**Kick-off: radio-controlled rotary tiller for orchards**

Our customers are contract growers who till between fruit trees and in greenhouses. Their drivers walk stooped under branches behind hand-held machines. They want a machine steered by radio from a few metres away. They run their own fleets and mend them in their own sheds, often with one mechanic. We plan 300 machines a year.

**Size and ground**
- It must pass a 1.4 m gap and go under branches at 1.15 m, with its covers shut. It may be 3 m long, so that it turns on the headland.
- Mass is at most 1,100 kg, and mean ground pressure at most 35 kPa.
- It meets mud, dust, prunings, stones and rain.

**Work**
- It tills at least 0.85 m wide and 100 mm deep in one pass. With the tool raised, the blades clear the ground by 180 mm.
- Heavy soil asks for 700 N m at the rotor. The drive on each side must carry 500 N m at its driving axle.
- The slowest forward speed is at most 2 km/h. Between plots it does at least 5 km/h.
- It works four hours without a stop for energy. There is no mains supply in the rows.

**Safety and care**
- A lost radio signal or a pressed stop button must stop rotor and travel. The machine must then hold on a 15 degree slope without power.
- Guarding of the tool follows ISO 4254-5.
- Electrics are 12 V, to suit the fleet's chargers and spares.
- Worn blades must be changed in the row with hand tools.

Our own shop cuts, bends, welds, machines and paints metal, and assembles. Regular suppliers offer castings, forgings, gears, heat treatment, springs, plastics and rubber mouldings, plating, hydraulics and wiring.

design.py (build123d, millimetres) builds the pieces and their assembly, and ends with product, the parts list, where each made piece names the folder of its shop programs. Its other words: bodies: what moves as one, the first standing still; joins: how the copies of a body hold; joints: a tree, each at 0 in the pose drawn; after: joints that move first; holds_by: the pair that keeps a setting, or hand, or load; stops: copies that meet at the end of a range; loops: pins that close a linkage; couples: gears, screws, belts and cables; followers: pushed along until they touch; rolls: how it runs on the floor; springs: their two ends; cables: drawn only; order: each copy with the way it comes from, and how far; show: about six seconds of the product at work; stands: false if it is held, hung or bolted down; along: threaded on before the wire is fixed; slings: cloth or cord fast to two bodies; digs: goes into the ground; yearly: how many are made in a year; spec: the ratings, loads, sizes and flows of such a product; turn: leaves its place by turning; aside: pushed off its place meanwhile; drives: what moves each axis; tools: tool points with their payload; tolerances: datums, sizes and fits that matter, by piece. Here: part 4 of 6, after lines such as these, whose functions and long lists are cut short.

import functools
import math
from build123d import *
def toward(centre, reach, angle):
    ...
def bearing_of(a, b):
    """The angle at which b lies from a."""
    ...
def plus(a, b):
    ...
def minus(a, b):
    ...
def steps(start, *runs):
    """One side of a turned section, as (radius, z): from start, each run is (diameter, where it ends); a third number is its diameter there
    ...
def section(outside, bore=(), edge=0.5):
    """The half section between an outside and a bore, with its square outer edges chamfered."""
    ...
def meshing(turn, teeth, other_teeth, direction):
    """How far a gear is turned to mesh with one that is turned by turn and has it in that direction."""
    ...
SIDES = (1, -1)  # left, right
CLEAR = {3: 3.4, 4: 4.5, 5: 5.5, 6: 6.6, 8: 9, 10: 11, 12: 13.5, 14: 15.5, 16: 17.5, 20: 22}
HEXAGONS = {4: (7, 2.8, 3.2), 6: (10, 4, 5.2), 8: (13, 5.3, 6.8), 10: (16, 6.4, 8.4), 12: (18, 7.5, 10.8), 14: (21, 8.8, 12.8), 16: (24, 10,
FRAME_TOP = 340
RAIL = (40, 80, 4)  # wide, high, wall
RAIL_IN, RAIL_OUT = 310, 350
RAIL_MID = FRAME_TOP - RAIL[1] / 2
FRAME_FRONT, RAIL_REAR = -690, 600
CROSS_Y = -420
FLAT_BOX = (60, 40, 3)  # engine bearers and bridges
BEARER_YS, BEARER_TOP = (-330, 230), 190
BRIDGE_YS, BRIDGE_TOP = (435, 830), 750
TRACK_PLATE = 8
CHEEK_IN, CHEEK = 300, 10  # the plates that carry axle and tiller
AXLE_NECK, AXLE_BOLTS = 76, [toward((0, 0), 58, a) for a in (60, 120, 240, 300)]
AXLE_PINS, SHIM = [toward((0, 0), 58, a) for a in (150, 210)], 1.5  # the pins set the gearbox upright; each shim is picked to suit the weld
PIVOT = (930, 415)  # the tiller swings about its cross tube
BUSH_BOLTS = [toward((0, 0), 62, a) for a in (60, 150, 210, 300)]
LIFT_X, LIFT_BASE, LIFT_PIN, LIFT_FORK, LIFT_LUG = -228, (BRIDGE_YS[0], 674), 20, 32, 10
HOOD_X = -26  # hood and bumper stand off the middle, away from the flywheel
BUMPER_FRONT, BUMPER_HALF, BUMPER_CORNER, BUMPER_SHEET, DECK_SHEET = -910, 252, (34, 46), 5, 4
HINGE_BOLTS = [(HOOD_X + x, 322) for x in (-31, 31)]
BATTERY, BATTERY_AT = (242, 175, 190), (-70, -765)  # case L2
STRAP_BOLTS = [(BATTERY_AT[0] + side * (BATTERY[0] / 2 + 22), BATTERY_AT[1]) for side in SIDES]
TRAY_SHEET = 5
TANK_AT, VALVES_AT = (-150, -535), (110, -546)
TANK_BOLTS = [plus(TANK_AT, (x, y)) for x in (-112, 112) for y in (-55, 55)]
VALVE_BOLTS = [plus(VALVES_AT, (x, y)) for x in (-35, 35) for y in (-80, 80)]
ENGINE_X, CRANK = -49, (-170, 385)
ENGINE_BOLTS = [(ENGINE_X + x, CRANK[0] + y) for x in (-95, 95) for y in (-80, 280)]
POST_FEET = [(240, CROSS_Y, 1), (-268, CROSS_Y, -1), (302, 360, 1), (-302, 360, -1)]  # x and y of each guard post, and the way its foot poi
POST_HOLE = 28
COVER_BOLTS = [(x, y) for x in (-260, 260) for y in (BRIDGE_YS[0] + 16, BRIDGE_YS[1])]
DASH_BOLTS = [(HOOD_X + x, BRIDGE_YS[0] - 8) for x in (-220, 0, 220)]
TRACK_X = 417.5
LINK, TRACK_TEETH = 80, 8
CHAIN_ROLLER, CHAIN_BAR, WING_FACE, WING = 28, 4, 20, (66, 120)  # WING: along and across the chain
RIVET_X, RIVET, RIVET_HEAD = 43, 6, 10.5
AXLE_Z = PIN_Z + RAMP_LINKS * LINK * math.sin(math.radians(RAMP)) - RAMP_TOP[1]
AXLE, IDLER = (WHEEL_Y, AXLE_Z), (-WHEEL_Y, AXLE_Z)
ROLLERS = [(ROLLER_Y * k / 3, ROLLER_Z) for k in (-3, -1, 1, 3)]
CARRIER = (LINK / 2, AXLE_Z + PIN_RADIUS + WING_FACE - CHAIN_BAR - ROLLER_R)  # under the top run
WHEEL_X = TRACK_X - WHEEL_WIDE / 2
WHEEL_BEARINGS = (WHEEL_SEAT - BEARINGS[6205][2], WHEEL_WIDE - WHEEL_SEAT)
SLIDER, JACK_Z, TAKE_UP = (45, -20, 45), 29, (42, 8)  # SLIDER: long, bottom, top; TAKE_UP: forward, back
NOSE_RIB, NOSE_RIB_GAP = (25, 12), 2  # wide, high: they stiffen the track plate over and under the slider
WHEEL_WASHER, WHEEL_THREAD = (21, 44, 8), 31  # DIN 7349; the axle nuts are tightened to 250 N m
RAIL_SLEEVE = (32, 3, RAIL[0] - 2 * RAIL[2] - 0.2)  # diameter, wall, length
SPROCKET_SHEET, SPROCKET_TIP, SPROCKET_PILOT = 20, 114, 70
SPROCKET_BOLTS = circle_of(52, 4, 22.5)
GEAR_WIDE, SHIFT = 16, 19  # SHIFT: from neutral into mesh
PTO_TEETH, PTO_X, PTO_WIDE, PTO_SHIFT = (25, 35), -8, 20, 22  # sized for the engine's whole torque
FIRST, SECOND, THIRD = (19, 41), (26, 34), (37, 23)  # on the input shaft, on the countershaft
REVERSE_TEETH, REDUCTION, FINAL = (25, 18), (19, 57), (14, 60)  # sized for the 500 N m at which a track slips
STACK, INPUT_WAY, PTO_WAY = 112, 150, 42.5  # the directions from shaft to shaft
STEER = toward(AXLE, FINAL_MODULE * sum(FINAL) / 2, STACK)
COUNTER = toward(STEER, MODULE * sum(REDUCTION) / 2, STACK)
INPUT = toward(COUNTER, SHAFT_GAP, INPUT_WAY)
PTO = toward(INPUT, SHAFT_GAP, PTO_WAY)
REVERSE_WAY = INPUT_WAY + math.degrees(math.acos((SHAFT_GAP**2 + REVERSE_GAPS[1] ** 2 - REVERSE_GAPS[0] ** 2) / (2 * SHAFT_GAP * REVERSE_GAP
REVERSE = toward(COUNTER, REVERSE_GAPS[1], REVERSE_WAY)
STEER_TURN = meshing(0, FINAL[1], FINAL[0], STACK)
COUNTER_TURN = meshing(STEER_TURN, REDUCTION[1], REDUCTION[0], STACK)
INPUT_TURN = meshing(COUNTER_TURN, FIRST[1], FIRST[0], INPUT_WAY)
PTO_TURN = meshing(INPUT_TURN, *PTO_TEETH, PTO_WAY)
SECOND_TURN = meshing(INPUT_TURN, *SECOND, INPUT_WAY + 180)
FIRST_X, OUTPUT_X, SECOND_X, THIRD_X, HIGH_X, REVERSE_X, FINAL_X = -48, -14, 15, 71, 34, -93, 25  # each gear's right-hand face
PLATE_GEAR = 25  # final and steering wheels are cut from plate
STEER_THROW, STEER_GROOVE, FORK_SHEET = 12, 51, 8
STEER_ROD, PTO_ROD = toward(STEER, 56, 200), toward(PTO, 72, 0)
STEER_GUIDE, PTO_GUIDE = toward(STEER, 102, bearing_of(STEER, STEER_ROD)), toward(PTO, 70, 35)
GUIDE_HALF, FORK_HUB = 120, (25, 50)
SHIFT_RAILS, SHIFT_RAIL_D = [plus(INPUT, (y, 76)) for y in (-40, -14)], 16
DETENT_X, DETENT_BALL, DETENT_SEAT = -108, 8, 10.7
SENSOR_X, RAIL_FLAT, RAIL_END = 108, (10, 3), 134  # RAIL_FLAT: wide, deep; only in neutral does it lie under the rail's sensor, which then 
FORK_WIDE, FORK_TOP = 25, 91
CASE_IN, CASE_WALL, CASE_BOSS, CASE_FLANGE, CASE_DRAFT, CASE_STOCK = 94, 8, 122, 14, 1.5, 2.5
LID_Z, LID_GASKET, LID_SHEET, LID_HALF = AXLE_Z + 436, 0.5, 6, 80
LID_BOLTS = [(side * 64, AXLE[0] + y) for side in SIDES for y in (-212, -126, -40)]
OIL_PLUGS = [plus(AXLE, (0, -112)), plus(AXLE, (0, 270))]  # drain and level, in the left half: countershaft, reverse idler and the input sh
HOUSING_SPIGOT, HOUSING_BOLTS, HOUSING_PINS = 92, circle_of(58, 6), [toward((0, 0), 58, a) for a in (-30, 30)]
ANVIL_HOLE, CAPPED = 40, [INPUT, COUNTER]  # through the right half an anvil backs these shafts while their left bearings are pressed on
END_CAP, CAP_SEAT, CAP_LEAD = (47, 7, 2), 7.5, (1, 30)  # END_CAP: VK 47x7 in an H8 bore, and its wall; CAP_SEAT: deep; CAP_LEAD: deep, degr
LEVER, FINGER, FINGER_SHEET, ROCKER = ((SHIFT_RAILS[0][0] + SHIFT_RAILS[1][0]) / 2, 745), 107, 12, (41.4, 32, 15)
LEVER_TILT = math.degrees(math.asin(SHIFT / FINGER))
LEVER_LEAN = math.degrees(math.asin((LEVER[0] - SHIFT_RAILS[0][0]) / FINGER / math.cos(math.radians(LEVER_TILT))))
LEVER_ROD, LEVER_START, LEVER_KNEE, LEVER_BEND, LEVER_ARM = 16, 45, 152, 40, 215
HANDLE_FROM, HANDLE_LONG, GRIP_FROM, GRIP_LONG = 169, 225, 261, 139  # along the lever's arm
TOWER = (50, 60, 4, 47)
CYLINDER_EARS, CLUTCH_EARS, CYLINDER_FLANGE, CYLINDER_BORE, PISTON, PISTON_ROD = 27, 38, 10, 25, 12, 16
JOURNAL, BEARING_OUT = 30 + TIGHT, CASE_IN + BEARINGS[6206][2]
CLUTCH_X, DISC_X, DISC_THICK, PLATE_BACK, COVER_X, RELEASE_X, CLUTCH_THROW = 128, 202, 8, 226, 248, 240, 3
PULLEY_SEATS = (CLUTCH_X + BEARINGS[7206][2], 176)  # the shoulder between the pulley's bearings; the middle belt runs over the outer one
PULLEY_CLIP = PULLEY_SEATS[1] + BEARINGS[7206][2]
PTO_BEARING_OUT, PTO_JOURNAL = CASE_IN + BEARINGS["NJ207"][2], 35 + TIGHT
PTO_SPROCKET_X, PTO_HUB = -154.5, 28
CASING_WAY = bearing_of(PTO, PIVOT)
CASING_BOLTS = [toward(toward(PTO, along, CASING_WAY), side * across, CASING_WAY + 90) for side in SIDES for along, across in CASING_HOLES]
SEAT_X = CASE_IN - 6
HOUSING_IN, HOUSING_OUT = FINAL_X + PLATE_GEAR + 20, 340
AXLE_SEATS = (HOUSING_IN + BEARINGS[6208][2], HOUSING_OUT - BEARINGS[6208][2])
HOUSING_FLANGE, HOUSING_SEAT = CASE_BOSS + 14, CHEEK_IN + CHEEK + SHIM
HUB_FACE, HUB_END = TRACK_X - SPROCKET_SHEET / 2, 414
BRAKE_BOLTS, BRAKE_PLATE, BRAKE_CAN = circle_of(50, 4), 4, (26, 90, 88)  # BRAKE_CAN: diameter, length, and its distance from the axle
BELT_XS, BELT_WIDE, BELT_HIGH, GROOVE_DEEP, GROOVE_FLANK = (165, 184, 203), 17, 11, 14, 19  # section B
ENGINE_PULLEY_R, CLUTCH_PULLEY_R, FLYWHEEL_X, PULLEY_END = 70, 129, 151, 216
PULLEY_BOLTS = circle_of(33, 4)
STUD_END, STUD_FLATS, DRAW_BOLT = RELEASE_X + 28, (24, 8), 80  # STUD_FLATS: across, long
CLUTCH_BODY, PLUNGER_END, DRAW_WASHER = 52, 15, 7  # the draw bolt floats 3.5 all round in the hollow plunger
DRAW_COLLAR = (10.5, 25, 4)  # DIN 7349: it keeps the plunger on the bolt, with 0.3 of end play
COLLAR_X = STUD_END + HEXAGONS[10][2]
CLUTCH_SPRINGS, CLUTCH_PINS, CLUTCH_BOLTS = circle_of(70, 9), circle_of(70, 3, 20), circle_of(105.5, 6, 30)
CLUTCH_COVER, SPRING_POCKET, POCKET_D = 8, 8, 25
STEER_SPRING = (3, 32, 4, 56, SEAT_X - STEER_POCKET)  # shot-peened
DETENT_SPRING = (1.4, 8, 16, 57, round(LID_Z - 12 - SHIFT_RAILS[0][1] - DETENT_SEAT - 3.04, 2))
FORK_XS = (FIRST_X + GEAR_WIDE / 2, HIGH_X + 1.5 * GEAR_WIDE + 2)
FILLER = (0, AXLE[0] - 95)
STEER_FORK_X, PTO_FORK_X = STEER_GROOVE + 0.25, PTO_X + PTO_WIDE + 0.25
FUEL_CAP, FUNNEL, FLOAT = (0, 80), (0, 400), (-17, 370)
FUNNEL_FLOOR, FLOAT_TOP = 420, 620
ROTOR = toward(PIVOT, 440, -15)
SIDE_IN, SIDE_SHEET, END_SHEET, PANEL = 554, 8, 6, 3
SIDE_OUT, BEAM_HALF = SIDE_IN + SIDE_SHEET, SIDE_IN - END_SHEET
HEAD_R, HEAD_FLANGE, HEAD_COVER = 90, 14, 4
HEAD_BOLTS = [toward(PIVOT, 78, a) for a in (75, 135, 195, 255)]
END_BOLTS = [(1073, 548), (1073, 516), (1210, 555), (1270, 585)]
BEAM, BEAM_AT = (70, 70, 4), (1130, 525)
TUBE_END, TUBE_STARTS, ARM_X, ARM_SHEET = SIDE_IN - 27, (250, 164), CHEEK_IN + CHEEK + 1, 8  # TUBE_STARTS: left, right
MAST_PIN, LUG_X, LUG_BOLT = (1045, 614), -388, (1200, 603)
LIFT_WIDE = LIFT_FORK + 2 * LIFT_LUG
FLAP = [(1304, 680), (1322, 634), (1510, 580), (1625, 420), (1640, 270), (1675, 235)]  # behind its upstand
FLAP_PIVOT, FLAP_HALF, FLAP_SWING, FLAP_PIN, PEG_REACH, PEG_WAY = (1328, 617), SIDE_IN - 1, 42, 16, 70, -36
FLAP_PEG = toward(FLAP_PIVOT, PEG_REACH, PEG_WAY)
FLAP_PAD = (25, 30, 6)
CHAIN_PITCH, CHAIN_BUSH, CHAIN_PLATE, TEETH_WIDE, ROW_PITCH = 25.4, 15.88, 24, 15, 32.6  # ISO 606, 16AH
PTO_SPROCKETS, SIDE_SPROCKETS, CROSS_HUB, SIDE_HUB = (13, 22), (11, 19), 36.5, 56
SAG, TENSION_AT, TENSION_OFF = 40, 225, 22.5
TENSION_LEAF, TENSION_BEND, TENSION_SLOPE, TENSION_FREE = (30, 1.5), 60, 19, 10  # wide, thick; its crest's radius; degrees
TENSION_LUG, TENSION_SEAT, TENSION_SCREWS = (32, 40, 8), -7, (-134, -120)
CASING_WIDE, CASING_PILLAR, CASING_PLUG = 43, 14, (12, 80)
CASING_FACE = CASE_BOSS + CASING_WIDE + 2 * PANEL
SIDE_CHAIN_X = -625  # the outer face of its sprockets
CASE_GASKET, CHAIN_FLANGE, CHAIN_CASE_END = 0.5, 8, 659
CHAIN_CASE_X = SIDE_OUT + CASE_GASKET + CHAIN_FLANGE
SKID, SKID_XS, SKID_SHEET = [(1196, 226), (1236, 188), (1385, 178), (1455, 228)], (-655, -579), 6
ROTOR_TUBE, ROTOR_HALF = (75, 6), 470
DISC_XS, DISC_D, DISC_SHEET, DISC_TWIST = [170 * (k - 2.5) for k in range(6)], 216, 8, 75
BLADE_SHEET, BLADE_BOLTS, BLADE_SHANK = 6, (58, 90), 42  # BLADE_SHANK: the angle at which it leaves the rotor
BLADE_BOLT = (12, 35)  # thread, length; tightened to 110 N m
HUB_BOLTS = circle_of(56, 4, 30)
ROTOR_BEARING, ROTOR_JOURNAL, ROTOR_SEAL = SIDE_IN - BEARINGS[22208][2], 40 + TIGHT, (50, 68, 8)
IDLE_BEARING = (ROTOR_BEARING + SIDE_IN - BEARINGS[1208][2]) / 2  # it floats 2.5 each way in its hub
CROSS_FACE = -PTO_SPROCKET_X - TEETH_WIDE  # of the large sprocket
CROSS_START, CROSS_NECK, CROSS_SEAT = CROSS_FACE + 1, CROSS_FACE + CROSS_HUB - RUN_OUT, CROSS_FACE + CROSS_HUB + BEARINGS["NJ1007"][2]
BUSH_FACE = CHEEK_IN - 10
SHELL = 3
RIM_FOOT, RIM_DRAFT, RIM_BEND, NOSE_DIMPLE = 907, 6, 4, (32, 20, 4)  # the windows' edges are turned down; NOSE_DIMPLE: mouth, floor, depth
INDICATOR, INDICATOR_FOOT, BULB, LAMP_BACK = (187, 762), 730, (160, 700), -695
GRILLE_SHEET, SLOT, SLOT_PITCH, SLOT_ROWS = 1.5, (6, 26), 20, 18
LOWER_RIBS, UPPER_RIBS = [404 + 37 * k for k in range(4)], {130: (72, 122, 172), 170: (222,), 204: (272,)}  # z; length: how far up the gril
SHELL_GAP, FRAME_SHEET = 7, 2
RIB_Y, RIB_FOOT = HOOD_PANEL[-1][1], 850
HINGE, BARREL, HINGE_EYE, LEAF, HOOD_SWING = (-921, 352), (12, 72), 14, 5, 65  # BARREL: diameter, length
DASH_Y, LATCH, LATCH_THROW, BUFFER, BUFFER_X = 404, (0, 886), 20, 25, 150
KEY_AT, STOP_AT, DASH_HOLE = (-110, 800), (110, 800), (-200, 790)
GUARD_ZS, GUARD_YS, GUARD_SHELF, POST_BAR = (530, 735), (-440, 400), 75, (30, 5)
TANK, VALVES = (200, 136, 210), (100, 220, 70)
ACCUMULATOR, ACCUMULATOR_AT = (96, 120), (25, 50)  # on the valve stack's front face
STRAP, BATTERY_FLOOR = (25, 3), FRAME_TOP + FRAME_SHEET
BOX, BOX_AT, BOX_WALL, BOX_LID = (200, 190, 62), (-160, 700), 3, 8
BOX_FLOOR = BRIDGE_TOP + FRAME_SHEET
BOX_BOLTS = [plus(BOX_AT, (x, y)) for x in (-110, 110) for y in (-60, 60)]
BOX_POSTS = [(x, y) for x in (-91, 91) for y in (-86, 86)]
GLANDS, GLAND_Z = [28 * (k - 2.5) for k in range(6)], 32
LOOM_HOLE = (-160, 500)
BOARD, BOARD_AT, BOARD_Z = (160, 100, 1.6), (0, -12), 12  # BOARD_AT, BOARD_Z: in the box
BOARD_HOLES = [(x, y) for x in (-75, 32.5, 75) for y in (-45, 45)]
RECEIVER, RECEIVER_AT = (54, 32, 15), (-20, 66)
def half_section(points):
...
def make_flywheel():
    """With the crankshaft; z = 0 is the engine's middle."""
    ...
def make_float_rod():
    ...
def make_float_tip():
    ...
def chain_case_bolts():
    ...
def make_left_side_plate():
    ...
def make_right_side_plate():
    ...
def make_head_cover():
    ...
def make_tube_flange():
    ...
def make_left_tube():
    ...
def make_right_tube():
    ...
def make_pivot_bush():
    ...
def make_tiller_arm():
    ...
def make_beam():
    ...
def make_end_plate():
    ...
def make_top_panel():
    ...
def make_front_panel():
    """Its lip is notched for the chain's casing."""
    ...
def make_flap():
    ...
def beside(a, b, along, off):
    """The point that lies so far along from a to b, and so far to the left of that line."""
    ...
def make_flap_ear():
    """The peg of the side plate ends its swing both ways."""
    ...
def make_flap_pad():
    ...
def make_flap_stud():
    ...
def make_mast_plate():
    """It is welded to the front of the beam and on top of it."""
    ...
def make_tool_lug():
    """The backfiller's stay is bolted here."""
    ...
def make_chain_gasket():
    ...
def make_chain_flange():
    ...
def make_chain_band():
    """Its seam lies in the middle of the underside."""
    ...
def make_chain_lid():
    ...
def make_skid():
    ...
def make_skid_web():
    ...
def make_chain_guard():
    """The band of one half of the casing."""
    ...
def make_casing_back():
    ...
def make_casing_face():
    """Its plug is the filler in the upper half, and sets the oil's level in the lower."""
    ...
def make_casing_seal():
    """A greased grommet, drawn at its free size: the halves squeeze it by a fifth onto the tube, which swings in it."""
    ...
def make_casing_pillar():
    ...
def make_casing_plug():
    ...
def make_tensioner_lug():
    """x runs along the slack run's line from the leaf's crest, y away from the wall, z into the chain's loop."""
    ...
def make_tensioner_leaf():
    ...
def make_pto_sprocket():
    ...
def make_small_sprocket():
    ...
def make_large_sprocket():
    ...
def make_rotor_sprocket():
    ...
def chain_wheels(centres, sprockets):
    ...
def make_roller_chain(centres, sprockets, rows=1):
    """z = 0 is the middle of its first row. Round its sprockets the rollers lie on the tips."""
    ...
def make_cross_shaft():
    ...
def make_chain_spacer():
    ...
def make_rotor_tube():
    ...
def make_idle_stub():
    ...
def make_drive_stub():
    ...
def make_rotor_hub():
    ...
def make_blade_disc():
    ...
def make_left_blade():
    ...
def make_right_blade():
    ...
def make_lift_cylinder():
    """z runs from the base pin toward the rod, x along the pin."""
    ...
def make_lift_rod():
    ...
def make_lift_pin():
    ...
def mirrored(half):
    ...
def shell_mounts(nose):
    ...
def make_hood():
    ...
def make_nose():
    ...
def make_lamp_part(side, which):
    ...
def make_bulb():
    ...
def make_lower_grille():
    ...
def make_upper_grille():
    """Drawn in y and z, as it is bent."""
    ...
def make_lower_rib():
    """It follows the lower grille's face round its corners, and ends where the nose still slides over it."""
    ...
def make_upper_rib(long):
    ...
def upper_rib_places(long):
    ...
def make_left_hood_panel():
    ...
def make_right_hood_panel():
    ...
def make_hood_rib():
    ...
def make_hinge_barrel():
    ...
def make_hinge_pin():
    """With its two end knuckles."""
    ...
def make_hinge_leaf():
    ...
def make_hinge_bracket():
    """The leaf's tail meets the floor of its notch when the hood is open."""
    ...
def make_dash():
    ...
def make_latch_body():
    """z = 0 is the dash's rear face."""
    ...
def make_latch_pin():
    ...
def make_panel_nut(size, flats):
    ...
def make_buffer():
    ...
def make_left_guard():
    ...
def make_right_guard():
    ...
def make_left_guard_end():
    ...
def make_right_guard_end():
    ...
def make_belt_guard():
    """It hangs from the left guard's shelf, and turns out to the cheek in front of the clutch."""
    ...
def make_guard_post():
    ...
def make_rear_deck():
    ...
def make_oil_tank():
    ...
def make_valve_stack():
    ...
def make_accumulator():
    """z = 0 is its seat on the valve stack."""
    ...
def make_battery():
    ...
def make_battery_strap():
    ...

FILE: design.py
def make_battery_tray():
    half, ear = BATTERY[1] / 2 + 0.3 + FRAME_SHEET / 2, BATTERY[0] / 2 + 36
    with BuildPart() as tray:
        extrude(folded(mirrored([(half, 22), (half, FRAME_SHEET / 2)]), FRAME_SHEET, FRAME_SHEET, Plane.YZ), amount=100, both=True)
        extrude(oblong(-ear, ear, -40, 40, 6), amount=FRAME_SHEET)
        drill(CLEAR[8], [minus(p, BATTERY_AT) for p in STRAP_BOLTS])
    return tray.part


def make_control_box():
    long, wide, high = BOX
    with BuildPart() as box:
        extrude(oblong(-long / 2, long / 2, -wide / 2, wide / 2, 8), amount=high)
        extrude(oblong(-long / 2 - 18, long / 2 + 18, -70, 70, 6), amount=BOX_WALL)
        extrude(oblong(BOX_WALL - long / 2, long / 2 - BOX_WALL, BOX_WALL - wide / 2, wide / 2 - BOX_WALL, 5, level(BOX_WALL)), amount=high, mode=Mode.SUBTRACT)
        extrude(discs(13, BOX_POSTS), amount=high)
        extrude(discs(7, [plus(BOARD_AT, p) for p in BOARD_HOLES]), amount=BOARD_Z)
        drill(4, BOX_POSTS, level(high), -14)
        drill(3, [plus(BOARD_AT, p) for p in BOARD_HOLES], level(BOARD_Z), -9)
        drill(16, [(x, GLAND_Z) for x in GLANDS], Plane.XZ.offset(wide / 2 - 5), 10)
        drill(CLEAR[6], [minus(p, BOX_AT) for p in BOX_BOLTS])
    return box.part


def make_box_lid():
    long, wide, _ = BOX
    with BuildPart() as lid:
        extrude(oblong(-long / 2, long / 2, -wide / 2, wide / 2, 8), amount=BOX_LID)
        extrude(oblong(16 - long / 2, long / 2 - 16, 16 - wide / 2, wide / 2 - 16, 5), amount=BOX_LID - BOX_WALL, mode=Mode.SUBTRACT)
        drill(CLEAR[4], BOX_POSTS)
    return lid.part


def make_gland():
    with BuildPart() as gland:
        add(hexagon(19, 0, 5))
        revolve(half_section([(5, -8), (8, -8), (8, 5), (9, 5), (9, 17), (6, 22), (5, 22)]), Axis.Z)
        drill(10, [(0, 0)])
    return gland.part


def make_driver_board():
    with BuildPart() as board:
        extrude(oblong(-BOARD[0] / 2, BOARD[0] / 2, -BOARD[1] / 2, BOARD[1] / 2), amount=BOARD[2])
        drill(3.2, BOARD_HOLES)
    return board.part


def make_receiver():
    with BuildPart() as receiver:
        extrude(oblong(-RECEIVER[0] / 2, RECEIVER[0] / 2, -RECEIVER[1] / 2, RECEIVER[1] / 2, 3), amount=RECEIVER[2])
        extrude(discs(3, [(8, 8)], Plane.YZ), amount=85)  # aerial
    return receiver.part


def make_key_switch():
    """z = 0 is the dash's rear face."""
    with BuildPart() as switch:
        revolve(half_section(section(steps(-42, (17, -16), (20, 0), (27, 4), (16, 7)))), Axis.Z)
        extrude(oblong(-11, 11, 7, 32, 5, Plane.XZ), amount=1.5, both=True)
    return switch.part


def make_stop_button():
    return turned(section(steps(-44, (19, -16), (22, 0), (30, 6), (20, 18), (40, 30)), edge=1))


# Where the tracks' pieces lie
CHAINS = [along_x(side * TRACK_X) for side in SIDES]
CLEATS = [chain * link * Pos(LINK * k / 4, -WING_FACE) * Rot(90, 0, 0) * Rot(0, 0, 90) for chain in CHAINS for link in link_places() for k in (1, 3)]
RIVETS = [cleat * Pos(side * RIVET_X, 0) for cleat in CLEATS for side in SIDES]
WHEELS = [*ROLLERS, CARRIER, IDLER]
WHEEL_NUTS = [along_x(side * (RAIL_OUT if wheel in ROLLERS else RAIL_IN), wheel, 30, -side) for side in SIDES for wheel in WHEELS]
SLIDERS = [along_x(RAIL_IN, IDLER), along_x(-RAIL_IN, IDLER, 180, -1)]
JACK_BOLT = 100

# Where the gearbox's pieces lie
def on_input(x, turn=0):
    return along_x(x, INPUT, INPUT_TURN + turn)


def on_counter(x):
    return along_x(x, COUNTER, COUNTER_TURN)


CASE_BOLTS, CASE_DOWELS = flange_holes()
LID_TOP = LID_Z + LID_GASKET + LID_SHEET
TOWER_TOP = Pos(0, LEVER[0], LID_TOP + TOWER[3])
ROCKER_PLACE = Pos(0, *LEVER) * Rot(-LEVER_LEAN, 0, 0)
LEVER_PLACE = ROCKER_PLACE * Rot(90, 0, 0) * Rot(0, 0, LEVER_TILT)
ARM_PLACE = LEVER_PLACE * Pos(0, LEVER_KNEE) * Rot(0, 0, -LEVER_TILT) * Rot(0, 90, 0)
PLUG_SEATS = [Pos(*FILLER, LID_TOP + HEXAGONS[16][2]), *(along_x(CASE_BOSS, plug) for plug in OIL_PLUGS)]
STEER_CYLINDERS = [along_x(side * CASE_BOSS, STEER_ROD, case_cylinders(1)[0][1] + 90 - 90 * side, side) for side in SIDES]
PTO_CYLINDER_PLACE, CLUTCH_CYLINDER_PLACE = along_x(CASE_BOSS, *case_cylinders(1)[1]), along_x(CHEEK_IN + CHEEK, INPUT)
GEARBOX_BEARINGS = [along_x(side * CASE_IN, centre, 0, side) for centre in (INPUT, COUNTER, PTO) for side in SIDES][:-1]
PULLEY_BEARINGS = [on_input(CLUTCH_X), on_input(PULLEY_SEATS[1])]
HUB_START = (FORK_SHEET - FORK_HUB[1]) / 2  # from its fork's face
AXLE_BEARINGS = [along_x(side * x, AXLE, 0, side) for side in SIDES for x in (HOUSING_IN, AXLE_SEATS[1])]

ENGINE_PLACE = Pos(ENGINE_X, *CRANK)

# Where the tiller's pieces lie
DISCS = [along_x(x, ROTOR, k * DISC_TWIST) for k, x in enumerate(DISC_XS, 1)]
BLADES = {side: [disc * Rot(0, 0, 180 * k + 45 - 45 * side) * Pos(0, 0, side * DISC_SHEET / 2) for disc in DISCS for k in (0, 1)] for side in SIDES}
BLADE_HOLES = [(at * Pos(*toward((0, 0), reach, BLADE_SHANK)), side) for side in SIDES for at in BLADES[side] for reach in BLADE_BOLTS]
SHAFT_ENDS = [along_x(PTO_SPROCKET_X, PTO, 0, -1), along_x(-CROSS_FACE, PIVOT), along_x(SIDE_CHAIN_X, PIVOT, 0, -1), along_x(SIDE_CHAIN_X, ROTOR, 0, -1)]
CHAIN_DRIVES = [((PTO, PIVOT), PTO_SPROCKETS), ((PIVOT, ROTOR), SIDE_SPROCKETS)]
SLACK_RUNS = [tangents(chain_wheels(*drive))[0] for drive in CHAIN_DRIVES]
TENSIONERS = [along_x(-wall, beside(start, end, TENSION_AT, 0), out + 90) * Rot(-90, 0, 0) for wall, (start, end, out) in zip((CASE_BOSS + PANEL, SIDE_OUT), SLACK_RUNS)]


def in_casing(start, thickness):
    """A piece of the upper half, and its twin in the lower, that lies so far out from the gearbox."""
    return [along_x(-CASE_BOSS - start - thickness, PTO, CASING_WAY), along_x(-CASE_BOSS - start, PTO, CASING_WAY, -1)]


LIFT_PLACE = Pos(LIFT_X, *LIFT_BASE) * Rot(bearing_of(LIFT_BASE, MAST_PIN) - 90, 0, 0)
LIFT_FORKS = [Pos(LIFT_X, 0, 0) * place for place in both_plates(LIFT_FORK / 2, LIFT_LUG)]
PAD_WAY = bearing_of(*FLAP[:2])
PADS = [Location(Plane((side * (FLAP_HALF - FLAP_PAD[0] / 2), *beside(*FLAP[:2], 0, -PANEL / 2)), way, (0, way[2], -way[1]))) for side in SIDES for way in [(0, *toward((0, 0), 1, PAD_WAY))]]
CHAIN_BOLTS = chain_case_bolts()

# Where the hood's pieces lie
HOOD = Pos(HOOD_X, 0, 0)
MOUNTS = [HOOD * mount for nose in (True, False) for mount in shell_mounts(nose)]
MOUNT_GRIPS = [2 * GRILLE_SHEET] * 2 + [FRAME_SHEET, 3 * FRAME_SHEET] * 2 + [FRAME_SHEET] * 6
MOUNT_HEADS = [mount * Pos(0, 0, SHELL_GAP + SHELL + 2.9 + (1.4 - NOSE_DIMPLE[2]) * (k < 2)) for k, mount in enumerate(MOUNTS)]  # on its washer
POSTS = [Pos(x, y, FRAME_TOP) * Rot(0, 0, 90 - 90 * way) for x, y, way in POST_FEET]


def on_dash(at, depth=0, way=1):
    """z = 0 at the dash's rear face."""
    return along_y(HOOD_X + at[0], DASH_Y + PANEL + depth, at[1], way)


BUFFERS = [(side * BUFFER_X, RIB_FOOT - BUFFER / 2) for side in SIDES]

# Where the controls lie
TRAY_TOP = FRAME_TOP + TRAY_SHEET
BOX_PLACE = Pos(*BOX_AT, BOX_FLOOR)
GLAND_Y = BOX_AT[1] - BOX[1] / 2


if __name__ == "__main__":
    assembly = Compound(children=[
        # Frame
        along_y(RAIL_IN + RAIL[0] / 2, FRAME_FRONT + RAIL[0], RAIL_MID) * make_side_rail(1),  # Left rail-1
        along_y(-RAIL_IN - RAIL[0] / 2, FRAME_FRONT + RAIL[0], RAIL_MID) * make_side_rail(-1),  # Right rail-1
        *placed(make_rail_sleeve(), both_sides((RAIL_IN + RAIL_OUT - RAIL_SLEEVE[2]) / 2, [CARRIER])),  # Rail sleeve
        along_x(-RAIL_OUT, (FRAME_FRONT + RAIL[0] / 2, RAIL_MID)) * make_front_member(),  # Front member-1
        along_x(-RAIL_IN, (CROSS_Y, RAIL_MID)) * make_cross_member(),  # Cross member-1
        *placed(make_engine_bearer(), [along_x(-RAIL_OUT, (y, BEARER_TOP - FLAT_BOX[1] / 2)) for y in BEARER_YS]),  # Engine bearer
        Pos(0, 0, BEARER_TOP) * make_engine_plate(),  # Engine plate-1
        *placed(make_track_plate(), both_plates(RAIL_OUT, TRACK_PLATE)),  # Track plate
        *placed(make_upper_nose_rib(), both_plates(RAIL_OUT - NOSE_RIB[0], NOSE_RIB[0])),  # Upper nose rib
        *placed(make_lower_nose_rib(), both_plates(RAIL_OUT - NOSE_RIB[0], NOSE_RIB[0])),  # Lower nose rib
        *placed(make_cheek(), both_plates(CHEEK_IN, CHEEK)),  # Cheek
        along_x(-CHEEK_IN, (BRIDGE_YS[0], BRIDGE_TOP - FLAT_BOX[1] / 2)) * make_front_bridge(),  # Front bridge-1
        along_x(-CHEEK_IN, (BRIDGE_YS[1], BRIDGE_TOP - FLAT_BOX[1] / 2)) * make_rear_bridge(),  # Rear bridge-1
        *placed(make_lift_lug(), LIFT_FORKS),  # Lift lug
        make_bumper(),  # Bumper-1
        Pos(0, 0, FRAME_TOP - DECK_SHEET) * make_bumper_deck(),  # Bumper deck-1
        Pos(0, 0, FRAME_TOP) * make_tray(),  # Tray-1
        *placed(make_rivet_nut(8, RAIL[2]), [Pos(x + way * POST_HOLE, y, FRAME_TOP) for x, y, way in POST_FEET]),  # Post nut
        *placed(make_rivet_nut(6, FLAT_BOX[2]), [Pos(*p, BRIDGE_TOP) for p in [*DASH_BOLTS, *COVER_BOLTS]]),  # Bridge nut
        # Tracks
        *placed(make_track_chain(), CHAINS),  # Track chain
        *placed(make_cleat(), CLEATS),  # Cleat
        *placed(make_track_rivet(), RIVETS),  # Track rivet
        *placed(make_track_roller(), both_sides(WHEEL_X, WHEELS[:5])),  # Track roller
        *placed(make_idler(), both_sides(WHEEL_X, [IDLER])),  # Idler
        *placed(make_roller_axle(), both_sides(WHEEL_X, ROLLERS)),  # Roller axle
        *placed(make_idler_axle(), both_sides(WHEEL_X, WHEELS[4:])),  # Idler axle
        *placed(make_wheel_collar(), both_sides(WHEEL_X, WHEELS)),  # Wheel collar
        *placed(make_wheel_spacer(), both_sides(WHEEL_X, WHEELS)),  # Wheel spacer
        *placed(make_inner_ring(6205), [wheel * Pos(0, 0, z) for wheel in both_sides(WHEEL_X, WHEELS) for z in WHEEL_BEARINGS]),  # Wheel bearing inner
        *placed(make_outer_ring(6205), [wheel * Pos(0, 0, z) for wheel in both_sides(WHEEL_X, WHEELS) for z in WHEEL_BEARINGS]),  # Wheel bearing outer
        *placed(make_ring(*WHEEL_WASHER, 0.5), WHEEL_NUTS),  # Wheel washer
        *placed(make_nut(20, True), [seat * Pos(0, 0, WHEEL_WASHER[2]) for seat in WHEEL_NUTS]),  # Wheel nut
        *placed(make_idler_slider(), SLIDERS),  # Idler slider
        *placed(make_bolt(12, JACK_BOLT), [along_y(side * (RAIL_IN + RAIL[0] / 2), FRAME_FRONT - JACK_BOLT, AXLE_Z + JACK_Z, -1) for side in SIDES]),  # Jack bolt
        *placed(make_nut(12), [along_y(side * (RAIL_IN + RAIL[0] / 2), IDLER[0] - SLIDER[0] / 2, AXLE_Z + JACK_Z, -1) for side in SIDES]),  # Jack nut
        *placed(make_track_sprocket(), both_sides(TRACK_X - SPROCKET_SHEET / 2, [AXLE])),  # Track sprocket
        # Gearbox
        along_x(0) * make_left_case(),  # Left case-1
        along_x(0) * make_right_case(),  # Right case-1
        *placed(make_bolt(8, 25), [along_x(CASE_FLANGE, p) for p in CASE_BOLTS]),  # Case bolt
        *placed(make_dowel(8, 20), [along_x(-10, p) for p in CASE_DOWELS]),  # Case dowel
        Pos(0, 0, LID_Z) * make_lid_gasket(),  # Lid gasket-1
        Pos(0, 0, LID_Z + LID_GASKET) * make_gearbox_lid(),  # Gearbox lid-1
        *placed(make_gate_tongue(), [Pos(0, LEVER[0], 0) * Rot(0, 0, turn) * Rot(90, 0, 0) for turn in (0, 180)]),  # Gate tongue
        *placed(make_bolt(8, 20), [Pos(*p, LID_TOP) for p in LID_BOLTS]),  # Lid bolt
        Pos(*FILLER, LID_TOP) * make_nut(16),  # Filler nut-1
        *placed(make_ring(16.2, 22, 1.5), PLUG_SEATS),  # Plug washer
        *placed(make_bolt(16, 20), [seat * Pos(0, 0, 1.5) for seat in PLUG_SEATS]),  # Oil plug
        on_input(0) * make_input_shaft(),  # Input shaft-1
        on_input(FIRST_X) * make_low_gear(),  # Low gear-1
        on_input(HIGH_X) * make_high_gear(),  # High gear-1
        along_x(HIGH_X + GEAR_WIDE + 2, INPUT, meshing(COUNTER_TURN, *THIRD[::-1], INPUT_WAY)) * make_third_ring(),  # Third ring-1
        on_input(PTO_X) * make_pto_pinion(),  # PTO pinion-1
        *placed(make_circlip(36, 44, 1.75, 4), [on_input(x) for x in (PTO_X + PTO_WIDE, PTO_X - 1.75)]),  # Pinion clip
        on_counter(0) * make_countershaft(),  # Countershaft-1
        on_counter(FIRST_X) * make_first_wheel(),  # First wheel-1
        on_counter(OUTPUT_X) * make_output_pinion(),  # Output pinion-1
        along_x(SECOND_X, COUNTER, SECOND_TURN) * make_second_wheel(),  # Second wheel-1
        on_counter(THIRD_X) * make_third_wheel(),  # Third wheel-1
        *placed(make_counter_spacer(), [on_counter(x) for x in (SECOND_X + GEAR_WIDE, -CASE_IN)]),  # Counter spacer
        along_x(0, REVERSE) * make_reverse_pin(),  # Reverse pin-1
        along_x(0, REVERSE, meshing(COUNTER_TURN, FIRST[1], REVERSE_TEETH[1], REVERSE_WAY)) * make_reverse_gear(),  # Reverse gear-1
        along_x(FIRST_X - 2 * SHIFT, REVERSE, meshing(INPUT_TURN, FIRST[0], REVERSE_TEETH[0], bearing_of(INPUT, REVERSE))) * make_reverse_ring(),  # Reverse ring-1
        *placed(make_ring(20.04, 23, 25), [along_x(x, REVERSE) for x in (FIRST_X + GEAR_WIDE - 25, REVERSE_X)]),  # Reverse bush
        along_x(-CASE_BOSS, REVERSE, 0, -1) * make_nut(16),  # Reverse nut-1
        along_x(0, PTO, PTO_TURN) * make_pto_shaft(),  # PTO shaft-1
        along_x(PTO_X, PTO, PTO_TURN) * make_pto_gear(),  # PTO gear-1
        along_x(PTO_FORK_X, PTO) * make_pto_fork(),  # PTO fork-1
        along_x(0, STEER) * make_steering_shaft(),  # Steering shaft-1
        along_x(-PLATE_GEAR / 2, STEER, STEER_TURN) * make_steering_wheel(),  # Steering wheel-1
        *placed(make_steering_pinion(), both_sides(0, [STEER], STEER_TURN)),  # Steering pinion
        *placed(make_steering_spring(), both_sides(SEAT_X - STEER_SPRING[4], [STEER])),  # Steering spring
        *placed(make_spring_seat(), both_sides(0, [STEER])),  # Spring seat
        *placed(make_steering_fork(), both_sides(STEER_FORK_X, [STEER], bearing_of(STEER, STEER_ROD))),  # Steering fork
        *placed(make_fork_hub(), [*both_sides(STEER_FORK_X + HUB_START, [STEER_GUIDE]), along_x(PTO_FORK_X + HUB_START, PTO_GUIDE)]),  # Fork hub
        *placed(make_guide_rail(), [along_x(-GUIDE_HALF, guide) for guide in (STEER_GUIDE, PTO_GUIDE)]),  # Guide rail
        *placed(make_inner_ring(6204), both_sides(CASE_IN, [STEER])),  # Small bearing inner
        *placed(make_outer_ring(6204), both_sides(CASE_IN, [STEER])),  # Small bearing outer
        *placed(make_inner_ring(6206), GEARBOX_BEARINGS),  # Shaft bearing inner
        *placed(make_outer_ring(6206), GEARBOX_BEARINGS),  # Shaft bearing outer
        along_x(-CASE_IN, PTO, 0, -1) * make_inner_ring("NJ207"),  # PTO bearing inner-1
        along_x(-CASE_IN, PTO, 0, -1) * make_outer_ring("NJ207"),  # PTO bearing outer-1
        on_input(BEARING_OUT) * make_seal_sleeve(),  # Seal sleeve-1
        along_x(-PTO_BEARING_OUT, PTO, 0, -1) * make_pto_sleeve(),  # PTO sleeve-1
        on_input(BEARING_OUT + 0.5) * make_ring(38, 52, 6.5, 0.5),  # Shaft seal-1
        along_x(-PTO_BEARING_OUT - 0.5, PTO, 0, -1) * make_ring(45, 62, 7.5, 0.5),  # PTO seal-1
        *placed(make_end_cap(), [along_x(CAP_SEAT - CASE_BOSS, centre, 0, -1) for centre in CAPPED]),  # End cap
        *placed(make_small_cylinder(STEER_THROW), STEER_CYLINDERS),  # Steering cylinder
        *placed(make_small_rod(STEER_THROW, 0, STEER_FORK_X), STEER_CYLINDERS),  # Steering rod
        PTO_CYLINDER_PLACE * make_small_cylinder(PTO_SHIFT),  # PTO cylinder-1
        PTO_CYLINDER_PLACE * make_small_rod(PTO_SHIFT, PTO_SHIFT, PTO_FORK_X),  # PTO rod-1
        CLUTCH_CYLINDER_PLACE * make_clutch_cylinder(),  # Clutch cylinder-1
        CLUTCH_CYLINDER_PLACE * make_clutch_plunger(),  # Clutch rod-1
        CLUTCH_CYLINDER_PLACE * Pos(0, 0, PLUNGER_END) * make_ring(10.5, 30, DRAW_WASHER, 0.5),  # Draw washer-1
        CLUTCH_CYLINDER_PLACE * Pos(0, 0, PLUNGER_END + DRAW_WASHER) * make_bolt(10, DRAW_BOLT),  # Draw bolt-1
        along_x(COLLAR_X, INPUT) * make_ring(*DRAW_COLLAR, 0.5),  # Draw collar-1
        along_x(STUD_END, INPUT) * make_nut(10),  # Draw nut-1
        *placed(make_cap_screw(6, 20), [at * Pos(side * ears, 0, CYLINDER_FLANGE) for at, ears in zip([*STEER_CYLINDERS, PTO_CYLINDER_PLACE, CLUTCH_CYLINDER_PLACE], [CYLINDER_EARS] * 3 + [CLUTCH_EARS]) for side in SIDES]),  # Cylinder screw
        *placed(make_shift_rail(), [along_x(x, rail) for x, rail in zip((SHIFT, 0), SHIFT_RAILS)]),  # Shift rail
        along_x(FORK_XS[0] - FORK_WIDE / 2, INPUT) * make_low_fork(),  # Low fork-1
        along_x(FORK_XS[1] - FORK_WIDE / 2, INPUT) * make_high_fork(),  # High fork-1
        *placed(make_set_screw(6, 10), [Pos(x, y, z + 14.98) for x, (y, z) in zip(FORK_XS, SHIFT_RAILS)]),  # Fork screw
        *placed(make_detent_ball(), [Pos(DETENT_X, y, z + DETENT_SEAT) for y, z in SHIFT_RAILS]),  # Detent ball
        *placed(make_detent_spring(), [Pos(DETENT_X, y, LID_Z - 12 - DETENT_SPRING[4]) for y, _ in SHIFT_RAILS]),  # Detent spring
        *placed(make_bolt(10, 12), [Pos(DETENT_X, y, LID_Z) for y, _ in SHIFT_RAILS]),  # Detent plug
        *placed(make_neutral_sensor(), [Pos(SENSOR_X, y, LID_Z) for y, _ in SHIFT_RAILS]),  # Neutral sensor
        Pos(0, LEVER[0], LID_TOP) * make_lever_tower(),  # Lever tower-1
        ROCKER_PLACE * make_lever_rocker(),  # Lever rocker-1
        *placed(make_dowel(8, 12), both_sides(TOWER[0] / 2 - 12, [LEVER])),  # Rocker pin
        LEVER_PLACE * Pos(0, 0, -ROCKER[1] / 2) * make_dowel(8, ROCKER[1]),  # Lever pin-1
        LEVER_PLACE * make_shift_finger(),  # Shift finger-1
        LEVER_PLACE * make_gear_lever(),  # Gear lever-1
        ARM_PLACE * Pos(0, 0, HANDLE_FROM) * make_handle_tube(),  # Handle tube-1
        ARM_PLACE * Pos(0, 0, GRIP_FROM) * make_grip(),  # Grip-1
        TOWER_TOP * make_gaiter(),  # Gaiter-1
        TOWER_TOP * make_gaiter_clamp(),  # Gaiter clamp-1
        # Half-axles and brakes
        *placed(make_final_gear(), both_sides(FINAL_X, [AXLE])),  # Final gear
        along_x(0.25 - FINAL_X, AXLE) * make_centre_spacer(),  # Centre spacer-1
        *placed(make_axle_spacer(), both_sides(FINAL_X + PLATE_GEAR, [AXLE])),  # Axle spacer
        *placed(make_half_axle(), both_sides(0, [AXLE])),  # Half axle
        *placed(make_axle_housing(), both_sides(0, [AXLE])),  # Axle housing
        *placed(make_inner_ring(6208), AXLE_BEARINGS),  # Axle bearing inner
        *placed(make_outer_ring(6208), AXLE_BEARINGS),  # Axle bearing outer
        *placed(make_ring(45, 62, 7.5, 0.5), both_sides(AXLE_SEATS[0] + 0.5, [AXLE])),  # Axle seal

        *placed(make_bolt(10, 35), both_sides(HOUSING_FLANGE, [plus(AXLE, p) for p in HOUSING_BOLTS])),  # Housing bolt
        *placed(make_bolt(12, 35), both_sides(CHEEK_IN, [plus(AXLE, p) for p in AXLE_BOLTS], way=-1)),  # Axle bolt
        *placed(make_dowel(8, 24), [*both_sides(HOUSING_FLANGE - 24, [plus(AXLE, p) for p in HOUSING_PINS]), *both_sides(CHEEK_IN, [plus(AXLE, p) for p in AXLE_PINS])]),  # Axle pin
        *placed(make_axle_shim(), both_sides(CHEEK_IN + CHEEK, [AXLE])),  # Axle shim
        *placed(make_brake(), [along_x(HOUSING_OUT, AXLE), along_x(-HOUSING_OUT, AXLE, 180, -1)]),  # Brake
        *placed(make_bolt(8, 20), both_sides(HOUSING_OUT + BRAKE_PLATE, [plus(AXLE, p) for p in BRAKE_BOLTS])),  # Brake bolt
        *placed(make_brake_drum(), both_sides(0, [AXLE])),  # Brake drum
        *placed(make_axle_washer(), both_sides(HUB_END, [AXLE])),  # Axle washer
        *placed(make_bolt(12, 30), both_sides(HUB_END + 6, [AXLE])),  # Hub bolt
        *placed(make_bolt(12, 40), [hub * Pos(*p) for hub in both_sides(HUB_FACE + SPROCKET_SHEET, [AXLE]) for p in SPROCKET_BOLTS]),  # Sprocket bolt
        # Main clutch
        on_input(0) * make_clutch_pulley(),  # Clutch pulley-1
        *placed(make_inner_ring(7206), PULLEY_BEARINGS),  # Pulley bearing inner
        *placed(make_outer_ring(7206), PULLEY_BEARINGS),  # Pulley bearing outer
        on_input(PULLEY_SEATS[0]) * make_pulley_spacer(),  # Pulley spacer-1
        on_input(PULLEY_CLIP) * make_circlip(28.6, 36, 1.5, 4),  # Pulley clip-1
        on_input(DISC_X) * make_clutch_disc(),  # Clutch disc-1
        on_input(0) * make_pressure_plate(),  # Pressure plate-1
        on_input(0) * make_release_stud(),  # Release stud-1
        on_input(RELEASE_X) * make_inner_ring(7206),  # Release bearing inner-1
        on_input(RELEASE_X) * make_outer_ring(7206),  # Release bearing outer-1
        *placed(make_clutch_spring(), [on_input(PLATE_BACK - SPRING_POCKET) * Pos(*p) for p in CLUTCH_SPRINGS]),  # Clutch spring
        on_input(COVER_X) * make_clutch_cover(),  # Clutch cover-1
        *placed(make_dowel(10, 40), [on_input(COVER_X + CLUTCH_COVER - 40) * Pos(*p) for p in CLUTCH_PINS]),  # Drive pin
        *placed(make_bolt(8, 20), [on_input(COVER_X + CLUTCH_COVER) * Pos(*p) for p in CLUTCH_BOLTS]),  # Clutch bolt
        # Engine and belts
        ENGINE_PLACE * make_engine(),  # Engine-1
        along_x(ENGINE_X, CRANK) * make_flywheel(),  # Flywheel-1
        ENGINE_PLACE * Pos(*FLOAT, FUNNEL_FLOOR - 40) * make_float_rod(),  # Float rod-1
        ENGINE_PLACE * Pos(*FLOAT, FLOAT_TOP) * make_float_tip(),  # Float tip-1
        *placed(make_ring(15, 28, 2.5), [along_z(*p, BEARER_TOP, -1) for p in ENGINE_BOLTS]),  # Engine washer
        *placed(make_bolt(14, 35), [along_z(*p, BEARER_TOP - 2.5, -1) for p in ENGINE_BOLTS]),  # Engine bolt
        along_x(0, CRANK) * make_engine_pulley(),  # Engine pulley-1
        *placed(make_bolt(10, 30), [along_x(FLYWHEEL_X + 14, plus(CRANK, p)) for p in PULLEY_BOLTS]),  # Pulley bolt
        *placed(make_v_belt(), [along_x(x) for x in BELT_XS]),  # V-belt
        # Tiller
        along_x(-BEAM_HALF, BEAM_AT) * make_beam(),  # Beam-1
        *placed(make_end_plate(), both_plates(BEAM_HALF, END_SHEET)),  # End plate
        along_x(0) * make_top_panel(),  # Top panel-1
        along_x(0) * make_front_panel(),  # Front panel-1
        *placed(make_tiller_arm(), both_plates(ARM_X, ARM_SHEET)),  # Tiller arm
        along_x(TUBE_STARTS[0], PIVOT) * make_left_tube(),  # Left tube-1
        along_x(0, PIVOT, 0, -1) * make_right_tube(),  # Right tube-1
        *placed(make_tube_flange(), [along_x(0, PIVOT, bearing_of(PIVOT, HEAD_BOLTS[0])), along_x(0, PIVOT, bearing_of(PIVOT, HEAD_BOLTS[3]), -1)]),  # Tube flange
        *placed(make_mast_plate(), LIFT_FORKS),  # Mast plate
        along_x(LUG_X) * make_tool_lug(),  # Tool lug-1
        along_x(LUG_X + ARM_SHEET, LUG_BOLT) * make_bolt(8, 20),  # Lug bolt-1
        along_x(LUG_X, LUG_BOLT, 0, -1) * make_nut(8),  # Lug nut-1
        *placed(make_pivot_bush(), both_sides(0, [PIVOT])),  # Pivot bush
        *placed(make_bolt(10, 20), both_sides(BUSH_FACE, [plus(PIVOT, p) for p in BUSH_BOLTS], way=-1)),  # Bush bolt
        along_x(SIDE_IN) * make_left_side_plate(),  # Left side plate-1
        along_x(-SIDE_OUT) * make_right_side_plate(),  # Right side plate-1
        along_x(SIDE_OUT, PIVOT) * make_head_cover(),  # Head cover-1
        *placed(make_bolt(10, 45), [along_x(side * x, p, 0, side) for side, x in zip(SIDES, (SIDE_OUT + HEAD_COVER, CHAIN_CASE_X)) for p in HEAD_BOLTS]),  # Head bolt
        *placed(make_bolt(10, 35), [*both_sides(SIDE_OUT, END_BOLTS), *(along_x(-CHAIN_CASE_X, p, 0, -1) for p in CHAIN_BOLTS)]),  # Side bolt
        *placed(make_nut(10, True), [*both_sides(SIDE_IN - HEAD_FLANGE, HEAD_BOLTS, way=-1), *both_sides(BEAM_HALF, END_BOLTS, way=-1), *(along_x(-SIDE_IN, p) for p in CHAIN_BOLTS)]),  # Side nut
        along_x(0) * make_flap(),  # Flap-1
        *placed(make_flap_ear(), both_plates(FLAP_HALF - END_SHEET, END_SHEET)),  # Flap ear
        *placed(make_flap_pad(), PADS),  # Flap pad
        *placed(make_flap_stud(), both_sides(SIDE_OUT - 2, [FLAP_PIVOT, FLAP_PEG], way=-1)),  # Flap stud
        along_x(-SIDE_OUT - CASE_GASKET) * make_chain_gasket(),  # Chain gasket-1
        along_x(-CHAIN_CASE_X) * make_chain_flange(),  # Chain flange-1
        along_x(-CHAIN_CASE_END) * make_chain_band(),  # Chain band-1
        along_x(-CHAIN_CASE_END - PANEL) * make_chain_lid(),  # Chain lid-1
        along_x(sum(SKID_XS) / 2) * make_skid(),  # Skid-1
        along_x(SKID_XS[0] + 25) * make_skid_web(),  # Skid web-1
        *placed(make_chain_guard(), in_casing(PANEL, CASING_WIDE)),  # Chain guard
        *placed(make_casing_back(), in_casing(0, PANEL)),  # Casing back
        *placed(make_casing_face(), in_casing(PANEL + CASING_WIDE, PANEL)),  # Casing face
        *placed(make_casing_pillar(), [along_x(-CASING_FACE, p) for p in CASING_BOLTS]),  # Casing pillar
        *placed(make_ring(8.2, 20, 1.5), [along_x(-CASING_FACE, p, 0, -1) for p in CASING_BOLTS]),  # Casing washer
        *placed(make_casing_plug(), [along_x(-CASING_FACE, toward(PIVOT, side * CASING_PLUG[1], CASING_WAY + 90), 0, -1) for side in SIDES]),  # Casing plug
        along_x(-CASING_FACE, PIVOT) * make_casing_seal(),  # Casing seal-1
        *placed(make_bolt(8, 65), [along_x(-CASING_FACE - 1.5, p, 0, -1) for p in CASING_BOLTS]),  # Guard bolt
        *placed(make_tensioner_lug(), TENSIONERS),  # Tensioner lug
        *placed(make_tensioner_leaf(), [at * Pos(0, TENSION_OFF) for at in TENSIONERS]),  # Tensioner leaf
        *placed(make_bolt(6, 10), [at * Pos(x, TENSION_OFF, TENSION_SEAT + TENSION_LEAF[1]) for at in TENSIONERS for x in TENSION_SCREWS]),  # Tensioner screw
        along_x(PTO_SPROCKET_X, PTO, PTO_TURN) * make_pto_sprocket(),  # PTO sprocket-1
        along_x(SIDE_CHAIN_X, PIVOT) * make_small_sprocket(),  # Small sprocket-1
        along_x(-CROSS_FACE, PIVOT, 0, -1) * make_large_sprocket(),  # Large sprocket-1
        along_x(SIDE_CHAIN_X, ROTOR) * make_rotor_sprocket(),  # Rotor sprocket-1
        along_x(PTO_SPROCKET_X + TEETH_WIDE / 2) * make_roller_chain(*CHAIN_DRIVES[0]),  # PTO chain-1
        along_x(SIDE_CHAIN_X + TEETH_WIDE / 2) * make_roller_chain(*CHAIN_DRIVES[1], 2),  # Side chain-1
        *placed(make_end_washer(), SHAFT_ENDS),  # End washer
        *placed(make_bolt(10, 25), [end * Pos(0, 0, 5) for end in SHAFT_ENDS]),  # End bolt
        along_x(0, PIVOT, 0, -1) * make_cross_shaft(),  # Cross shaft-1
        along_x(-CROSS_SEAT, PIVOT) * make_inner_ring("NJ1007"),  # Cross bearing inner-1
        along_x(-CROSS_SEAT, PIVOT) * make_outer_ring("NJ1007"),  # Cross bearing outer-1
        along_x(-SIDE_IN, PIVOT) * make_inner_ring(22208),  # Head bearing inner-1
        along_x(-SIDE_IN, PIVOT) * make_outer_ring(22208),  # Head bearing outer-1
        *placed(make_chain_spacer(), [along_x(-SIDE_IN, centre, 0, -1) for centre in (PIVOT, ROTOR)]),  # Chain spacer
        # Rotor
        along_x(-ROTOR_HALF, ROTOR) * make_rotor_tube(),  # Rotor tube-1
        along_x(0, ROTOR) * make_idle_stub(),  # Idle stub-1
        along_x(0, ROTOR, 0, -1) * make_drive_stub(),  # Drive stub-1
        *placed(make_blade_disc(), DISCS),  # Blade disc
        *placed(make_left_blade(), BLADES[1]),  # Left blade
        *placed(make_right_blade(), BLADES[-1]),  # Right blade
        *placed(make_bolt(*BLADE_BOLT), [hole * Pos(0, 0, BLADE_SHEET if side > 0 else DISC_SHEET) for hole, side in BLADE_HOLES]),  # Blade bolt
        *placed(make_nut(BLADE_BOLT[0], True), [hole * Pos(0, 0, -DISC_SHEET if side > 0 else -BLADE_SHEET) * Rot(180, 0, 0) for hole, side in BLADE_HOLES]),  # Blade nut
        *placed(make_rotor_hub(), [along_x(0, ROTOR), along_x(0, ROTOR, 60, -1)]),  # Rotor hub
        along_x(-SIDE_IN, ROTOR) * make_inner_ring(22208),  # Rotor bearing inner-1
        along_x(-SIDE_IN, ROTOR) * make_outer_ring(22208),  # Rotor bearing outer-1
        along_x(IDLE_BEARING, ROTOR) * make_inner_ring(1208),  # Idle bearing inner-1
        along_x(IDLE_BEARING, ROTOR) * make_outer_ring(1208),  # Idle bearing outer-1
        *placed(make_ring(*ROTOR_SEAL, 0.5), both_sides(ROTOR_BEARING - 9, [ROTOR])),  # Rotor seal
        *placed(make_bolt(10, 20), both_sides(SIDE_OUT, [plus(ROTOR, p) for p in HUB_BOLTS])),  # Bearing bolt
        # Lift
        LIFT_PLACE * make_lift_cylinder(),  # Lift cylinder-1
        LIFT_PLACE * make_lift_rod(),  # Lift rod-1
        *placed(make_lift_pin(), [along_x(LIFT_X + LIFT_WIDE / 2, p) for p in (LIFT_BASE, MAST_PIN)]),  # Lift pin
        *placed(make_nut(16, True), [along_x(LIFT_X - LIFT_WIDE / 2, p, 0, -1) for p in (LIFT_BASE, MAST_PIN)]),  # Lift nut
        # Hood, nose and guards
        HOOD * make_hood(),  # Hood-1
        HOOD * make_nose(),  # Nose-1
        HOOD * make_lamp_part(1, 0),  # Left lamp lens-1
        HOOD * make_lamp_part(1, 1),  # Left lamp-1
        HOOD * make_lamp_part(1, 2),  # Left indicator-1
        HOOD * make_lamp_part(-1, 0),  # Right lamp lens-1
        HOOD * make_lamp_part(-1, 1),  # Right lamp-1
        HOOD * make_lamp_part(-1, 2),  # Right indicator-1
        *placed(make_bulb(), [along_y(HOOD_X + side * BULB[0], -775, BULB[1]) for side in SIDES]),  # Bulb
        HOOD * make_lower_grille(),  # Lower grille-1
        along_x(HOOD_X) * make_upper_grille(),  # Upper grille-1
        *placed(make_lower_rib(), [HOOD * Pos(0, 0, z) for z in LOWER_RIBS]),  # Lower rib
        *placed(make_upper_rib(130), upper_rib_places(130)),  # Short rib
        *placed(make_upper_rib(170), upper_rib_places(170)),  # Middle rib
        *placed(make_upper_rib(204), upper_rib_places(204)),  # Long rib
        HOOD * make_left_hood_panel(),  # Left hood panel-1
        HOOD * make_right_hood_panel(),  # Right hood panel-1
        along_y(HOOD_X, RIB_Y + SHELL, 0, -1) * make_hood_rib(),  # Hood rib-1
        *placed(make_ring(5.9, 18, SHELL_GAP + 1.5 - NOSE_DIMPLE[2]), MOUNTS[:2]),  # Nose spacer
        *placed(make_ring(5.9, 18, SHELL_GAP + 1.5), MOUNTS[2:]),  # Shell spacer
        *placed(make_ring(6.2, 12, 3), [head * Pos(0, 0, -3) for head in MOUNT_HEADS]),  # Shell washer
        *placed(make_button_screw(6, 25), MOUNT_HEADS),  # Shell screw
        *placed(make_nut(6), [mount * Pos(0, 0, -grip) * Rot(180, 0, 0) for mount, grip in zip(MOUNTS, MOUNT_GRIPS)]),  # Shell nut
        along_x(HOOD_X - BARREL[1] / 2, HINGE) * make_hinge_barrel(),  # Hinge barrel-1
        along_x(HOOD_X, HINGE) * make_hinge_pin(),  # Hinge pin-1
        along_x(HOOD_X) * make_hinge_leaf(),  # Hinge leaf-1
        along_y(HOOD_X, BUMPER_FRONT, 0, -1) * make_hinge_bracket(),  # Hinge bracket-1
        *placed(make_button_screw(8, 20), [along_y(x, BUMPER_FRONT - LEAF, z, -1) for x, z in HINGE_BOLTS]),  # Hinge screw
        *placed(make_nut(8), [along_y(x, BUMPER_FRONT + BUMPER_SHEET, z) for x, z in HINGE_BOLTS]),  # Hinge nut
        HOOD * make_dash(),  # Dash-1
        on_dash(LATCH) * make_latch_body(),  # Latch-1
        on_dash(LATCH) * make_latch_pin(),  # Latch pin-1
        on_dash(LATCH, -PANEL, -1) * make_panel_nut(16, 24),  # Latch nut-1
        *placed(make_buffer(), [on_dash(at, -PANEL, -1) for at in BUFFERS]),  # Buffer
        *placed(make_nut(6), [on_dash(at) for at in BUFFERS]),  # Buffer nut
        Pos(0, 0, BRIDGE_TOP) * make_rear_deck(),  # Rear deck-1
        Pos(*LOOM_HOLE, BRIDGE_TOP) * make_grommet(40, FRAME_SHEET),  # Deck grommet-1
        on_dash(DASH_HOLE, -PANEL) * make_grommet(20, PANEL),  # Dash grommet-1
        *placed(make_bolt(6, 16), [*(Pos(*p, BRIDGE_TOP + PANEL) for p in DASH_BOLTS), *(Pos(*p, BRIDGE_TOP + FRAME_SHEET) for p in COVER_BOLTS)]),  # Deck bolt
        along_y(0, sum(GUARD_YS) / 2, 0, -1) * make_left_guard(),  # Left guard-1
        along_y(0, sum(GUARD_YS) / 2, 0, -1) * make_right_guard(),  # Right guard-1
        along_y(0, GUARD_YS[0], 0, -1) * make_left_guard_end(),  # Left guard end-1
        along_y(0, GUARD_YS[0], 0, -1) * make_right_guard_end(),  # Right guard end-1
        make_belt_guard(),  # Belt guard-1
        *placed(make_guard_post(), POSTS),  # Guard post
        *placed(make_bolt(8, 20), [post * Pos(POST_HOLE, 0, POST_BAR[1]) for post in POSTS]),  # Post bolt
        # Hydraulics and electrics
        Pos(*TANK_AT, TRAY_TOP) * make_oil_tank(),  # Oil tank-1
        Pos(*VALVES_AT, TRAY_TOP) * make_valve_stack(),  # Valve stack-1
        along_y(VALVES_AT[0] + ACCUMULATOR_AT[0], VALVES_AT[1] - VALVES[1] / 2, TRAY_TOP + ACCUMULATOR_AT[1], -1) * make_accumulator(),  # Accumulator-1
        *placed(make_bolt(8, 20), [Pos(*p, TRAY_TOP + 4) for p in TANK_BOLTS]),  # Tank bolt
        *placed(make_bolt(8, 20), [along_z(*p, FRAME_TOP, -1) for p in VALVE_BOLTS]),  # Valve bolt
        *placed(make_nut(8), [along_z(*p, FRAME_TOP, -1) for p in TANK_BOLTS]),  # Tray nut
        Pos(*BATTERY_AT, FRAME_TOP) * make_battery_tray(),  # Battery tray-1
        Pos(*BATTERY_AT, BATTERY_FLOOR) * make_battery(),  # Battery-1
        Pos(*BATTERY_AT, BATTERY_FLOOR) * make_battery_strap(),  # Battery strap-1
        *placed(make_bolt(8, 20), [Pos(*p, BATTERY_FLOOR + STRAP[1]) for p in STRAP_BOLTS]),  # Strap bolt
        *placed(make_nut(8), [along_z(*p, FRAME_TOP - DECK_SHEET, -1) for p in STRAP_BOLTS]),  # Strap nut
        BOX_PLACE * make_control_box(),  # Control box-1
        BOX_PLACE * Pos(0, 0, BOX[2]) * make_box_lid(),  # Box lid-1
        *placed(make_cap_screw(4, 20), [BOX_PLACE * Pos(*p, BOX[2] + BOX_LID) for p in BOX_POSTS]),  # Box lid screw
        *placed(make_bolt(6, 12), [Pos(*p, BOX_FLOOR + BOX_WALL) for p in BOX_BOLTS]),  # Box bolt
        *placed(make_nut(6), [along_z(*p, BRIDGE_TOP, -1) for p in BOX_BOLTS]),  # Box nut
        *placed(make_gland(), [along_y(BOX_AT[0] + x, GLAND_Y, BOX_FLOOR + GLAND_Z, -1) for x in GLANDS]),  # Gland
        BOX_PLACE * Pos(*BOARD_AT, BOARD_Z) * make_driver_board(),  # Driver board-1
        *placed(make_cap_screw(3, 8), [BOX_PLACE * Pos(*plus(BOARD_AT, p), BOARD_Z + BOARD[2]) for p in BOARD_HOLES]),  # Board screw
        BOX_PLACE * Pos(*RECEIVER_AT, BOX_WALL) * make_receiver(),  # Receiver-1
        on_dash(KEY_AT) * make_key_switch(),  # Key switch-1
        on_dash(STOP_AT) * make_stop_button(),  # Stop button-1
        on_dash(KEY_AT, -PANEL, -1) * make_panel_nut(20, 26),  # Key nut-1
        on_dash(STOP_AT, -PANEL, -1) * make_panel_nut(22, 28),  # Stop nut-1
    ])


def each(name, count, first=1):
    return [f"{name}-{k}" for k in range(first, first + count)]
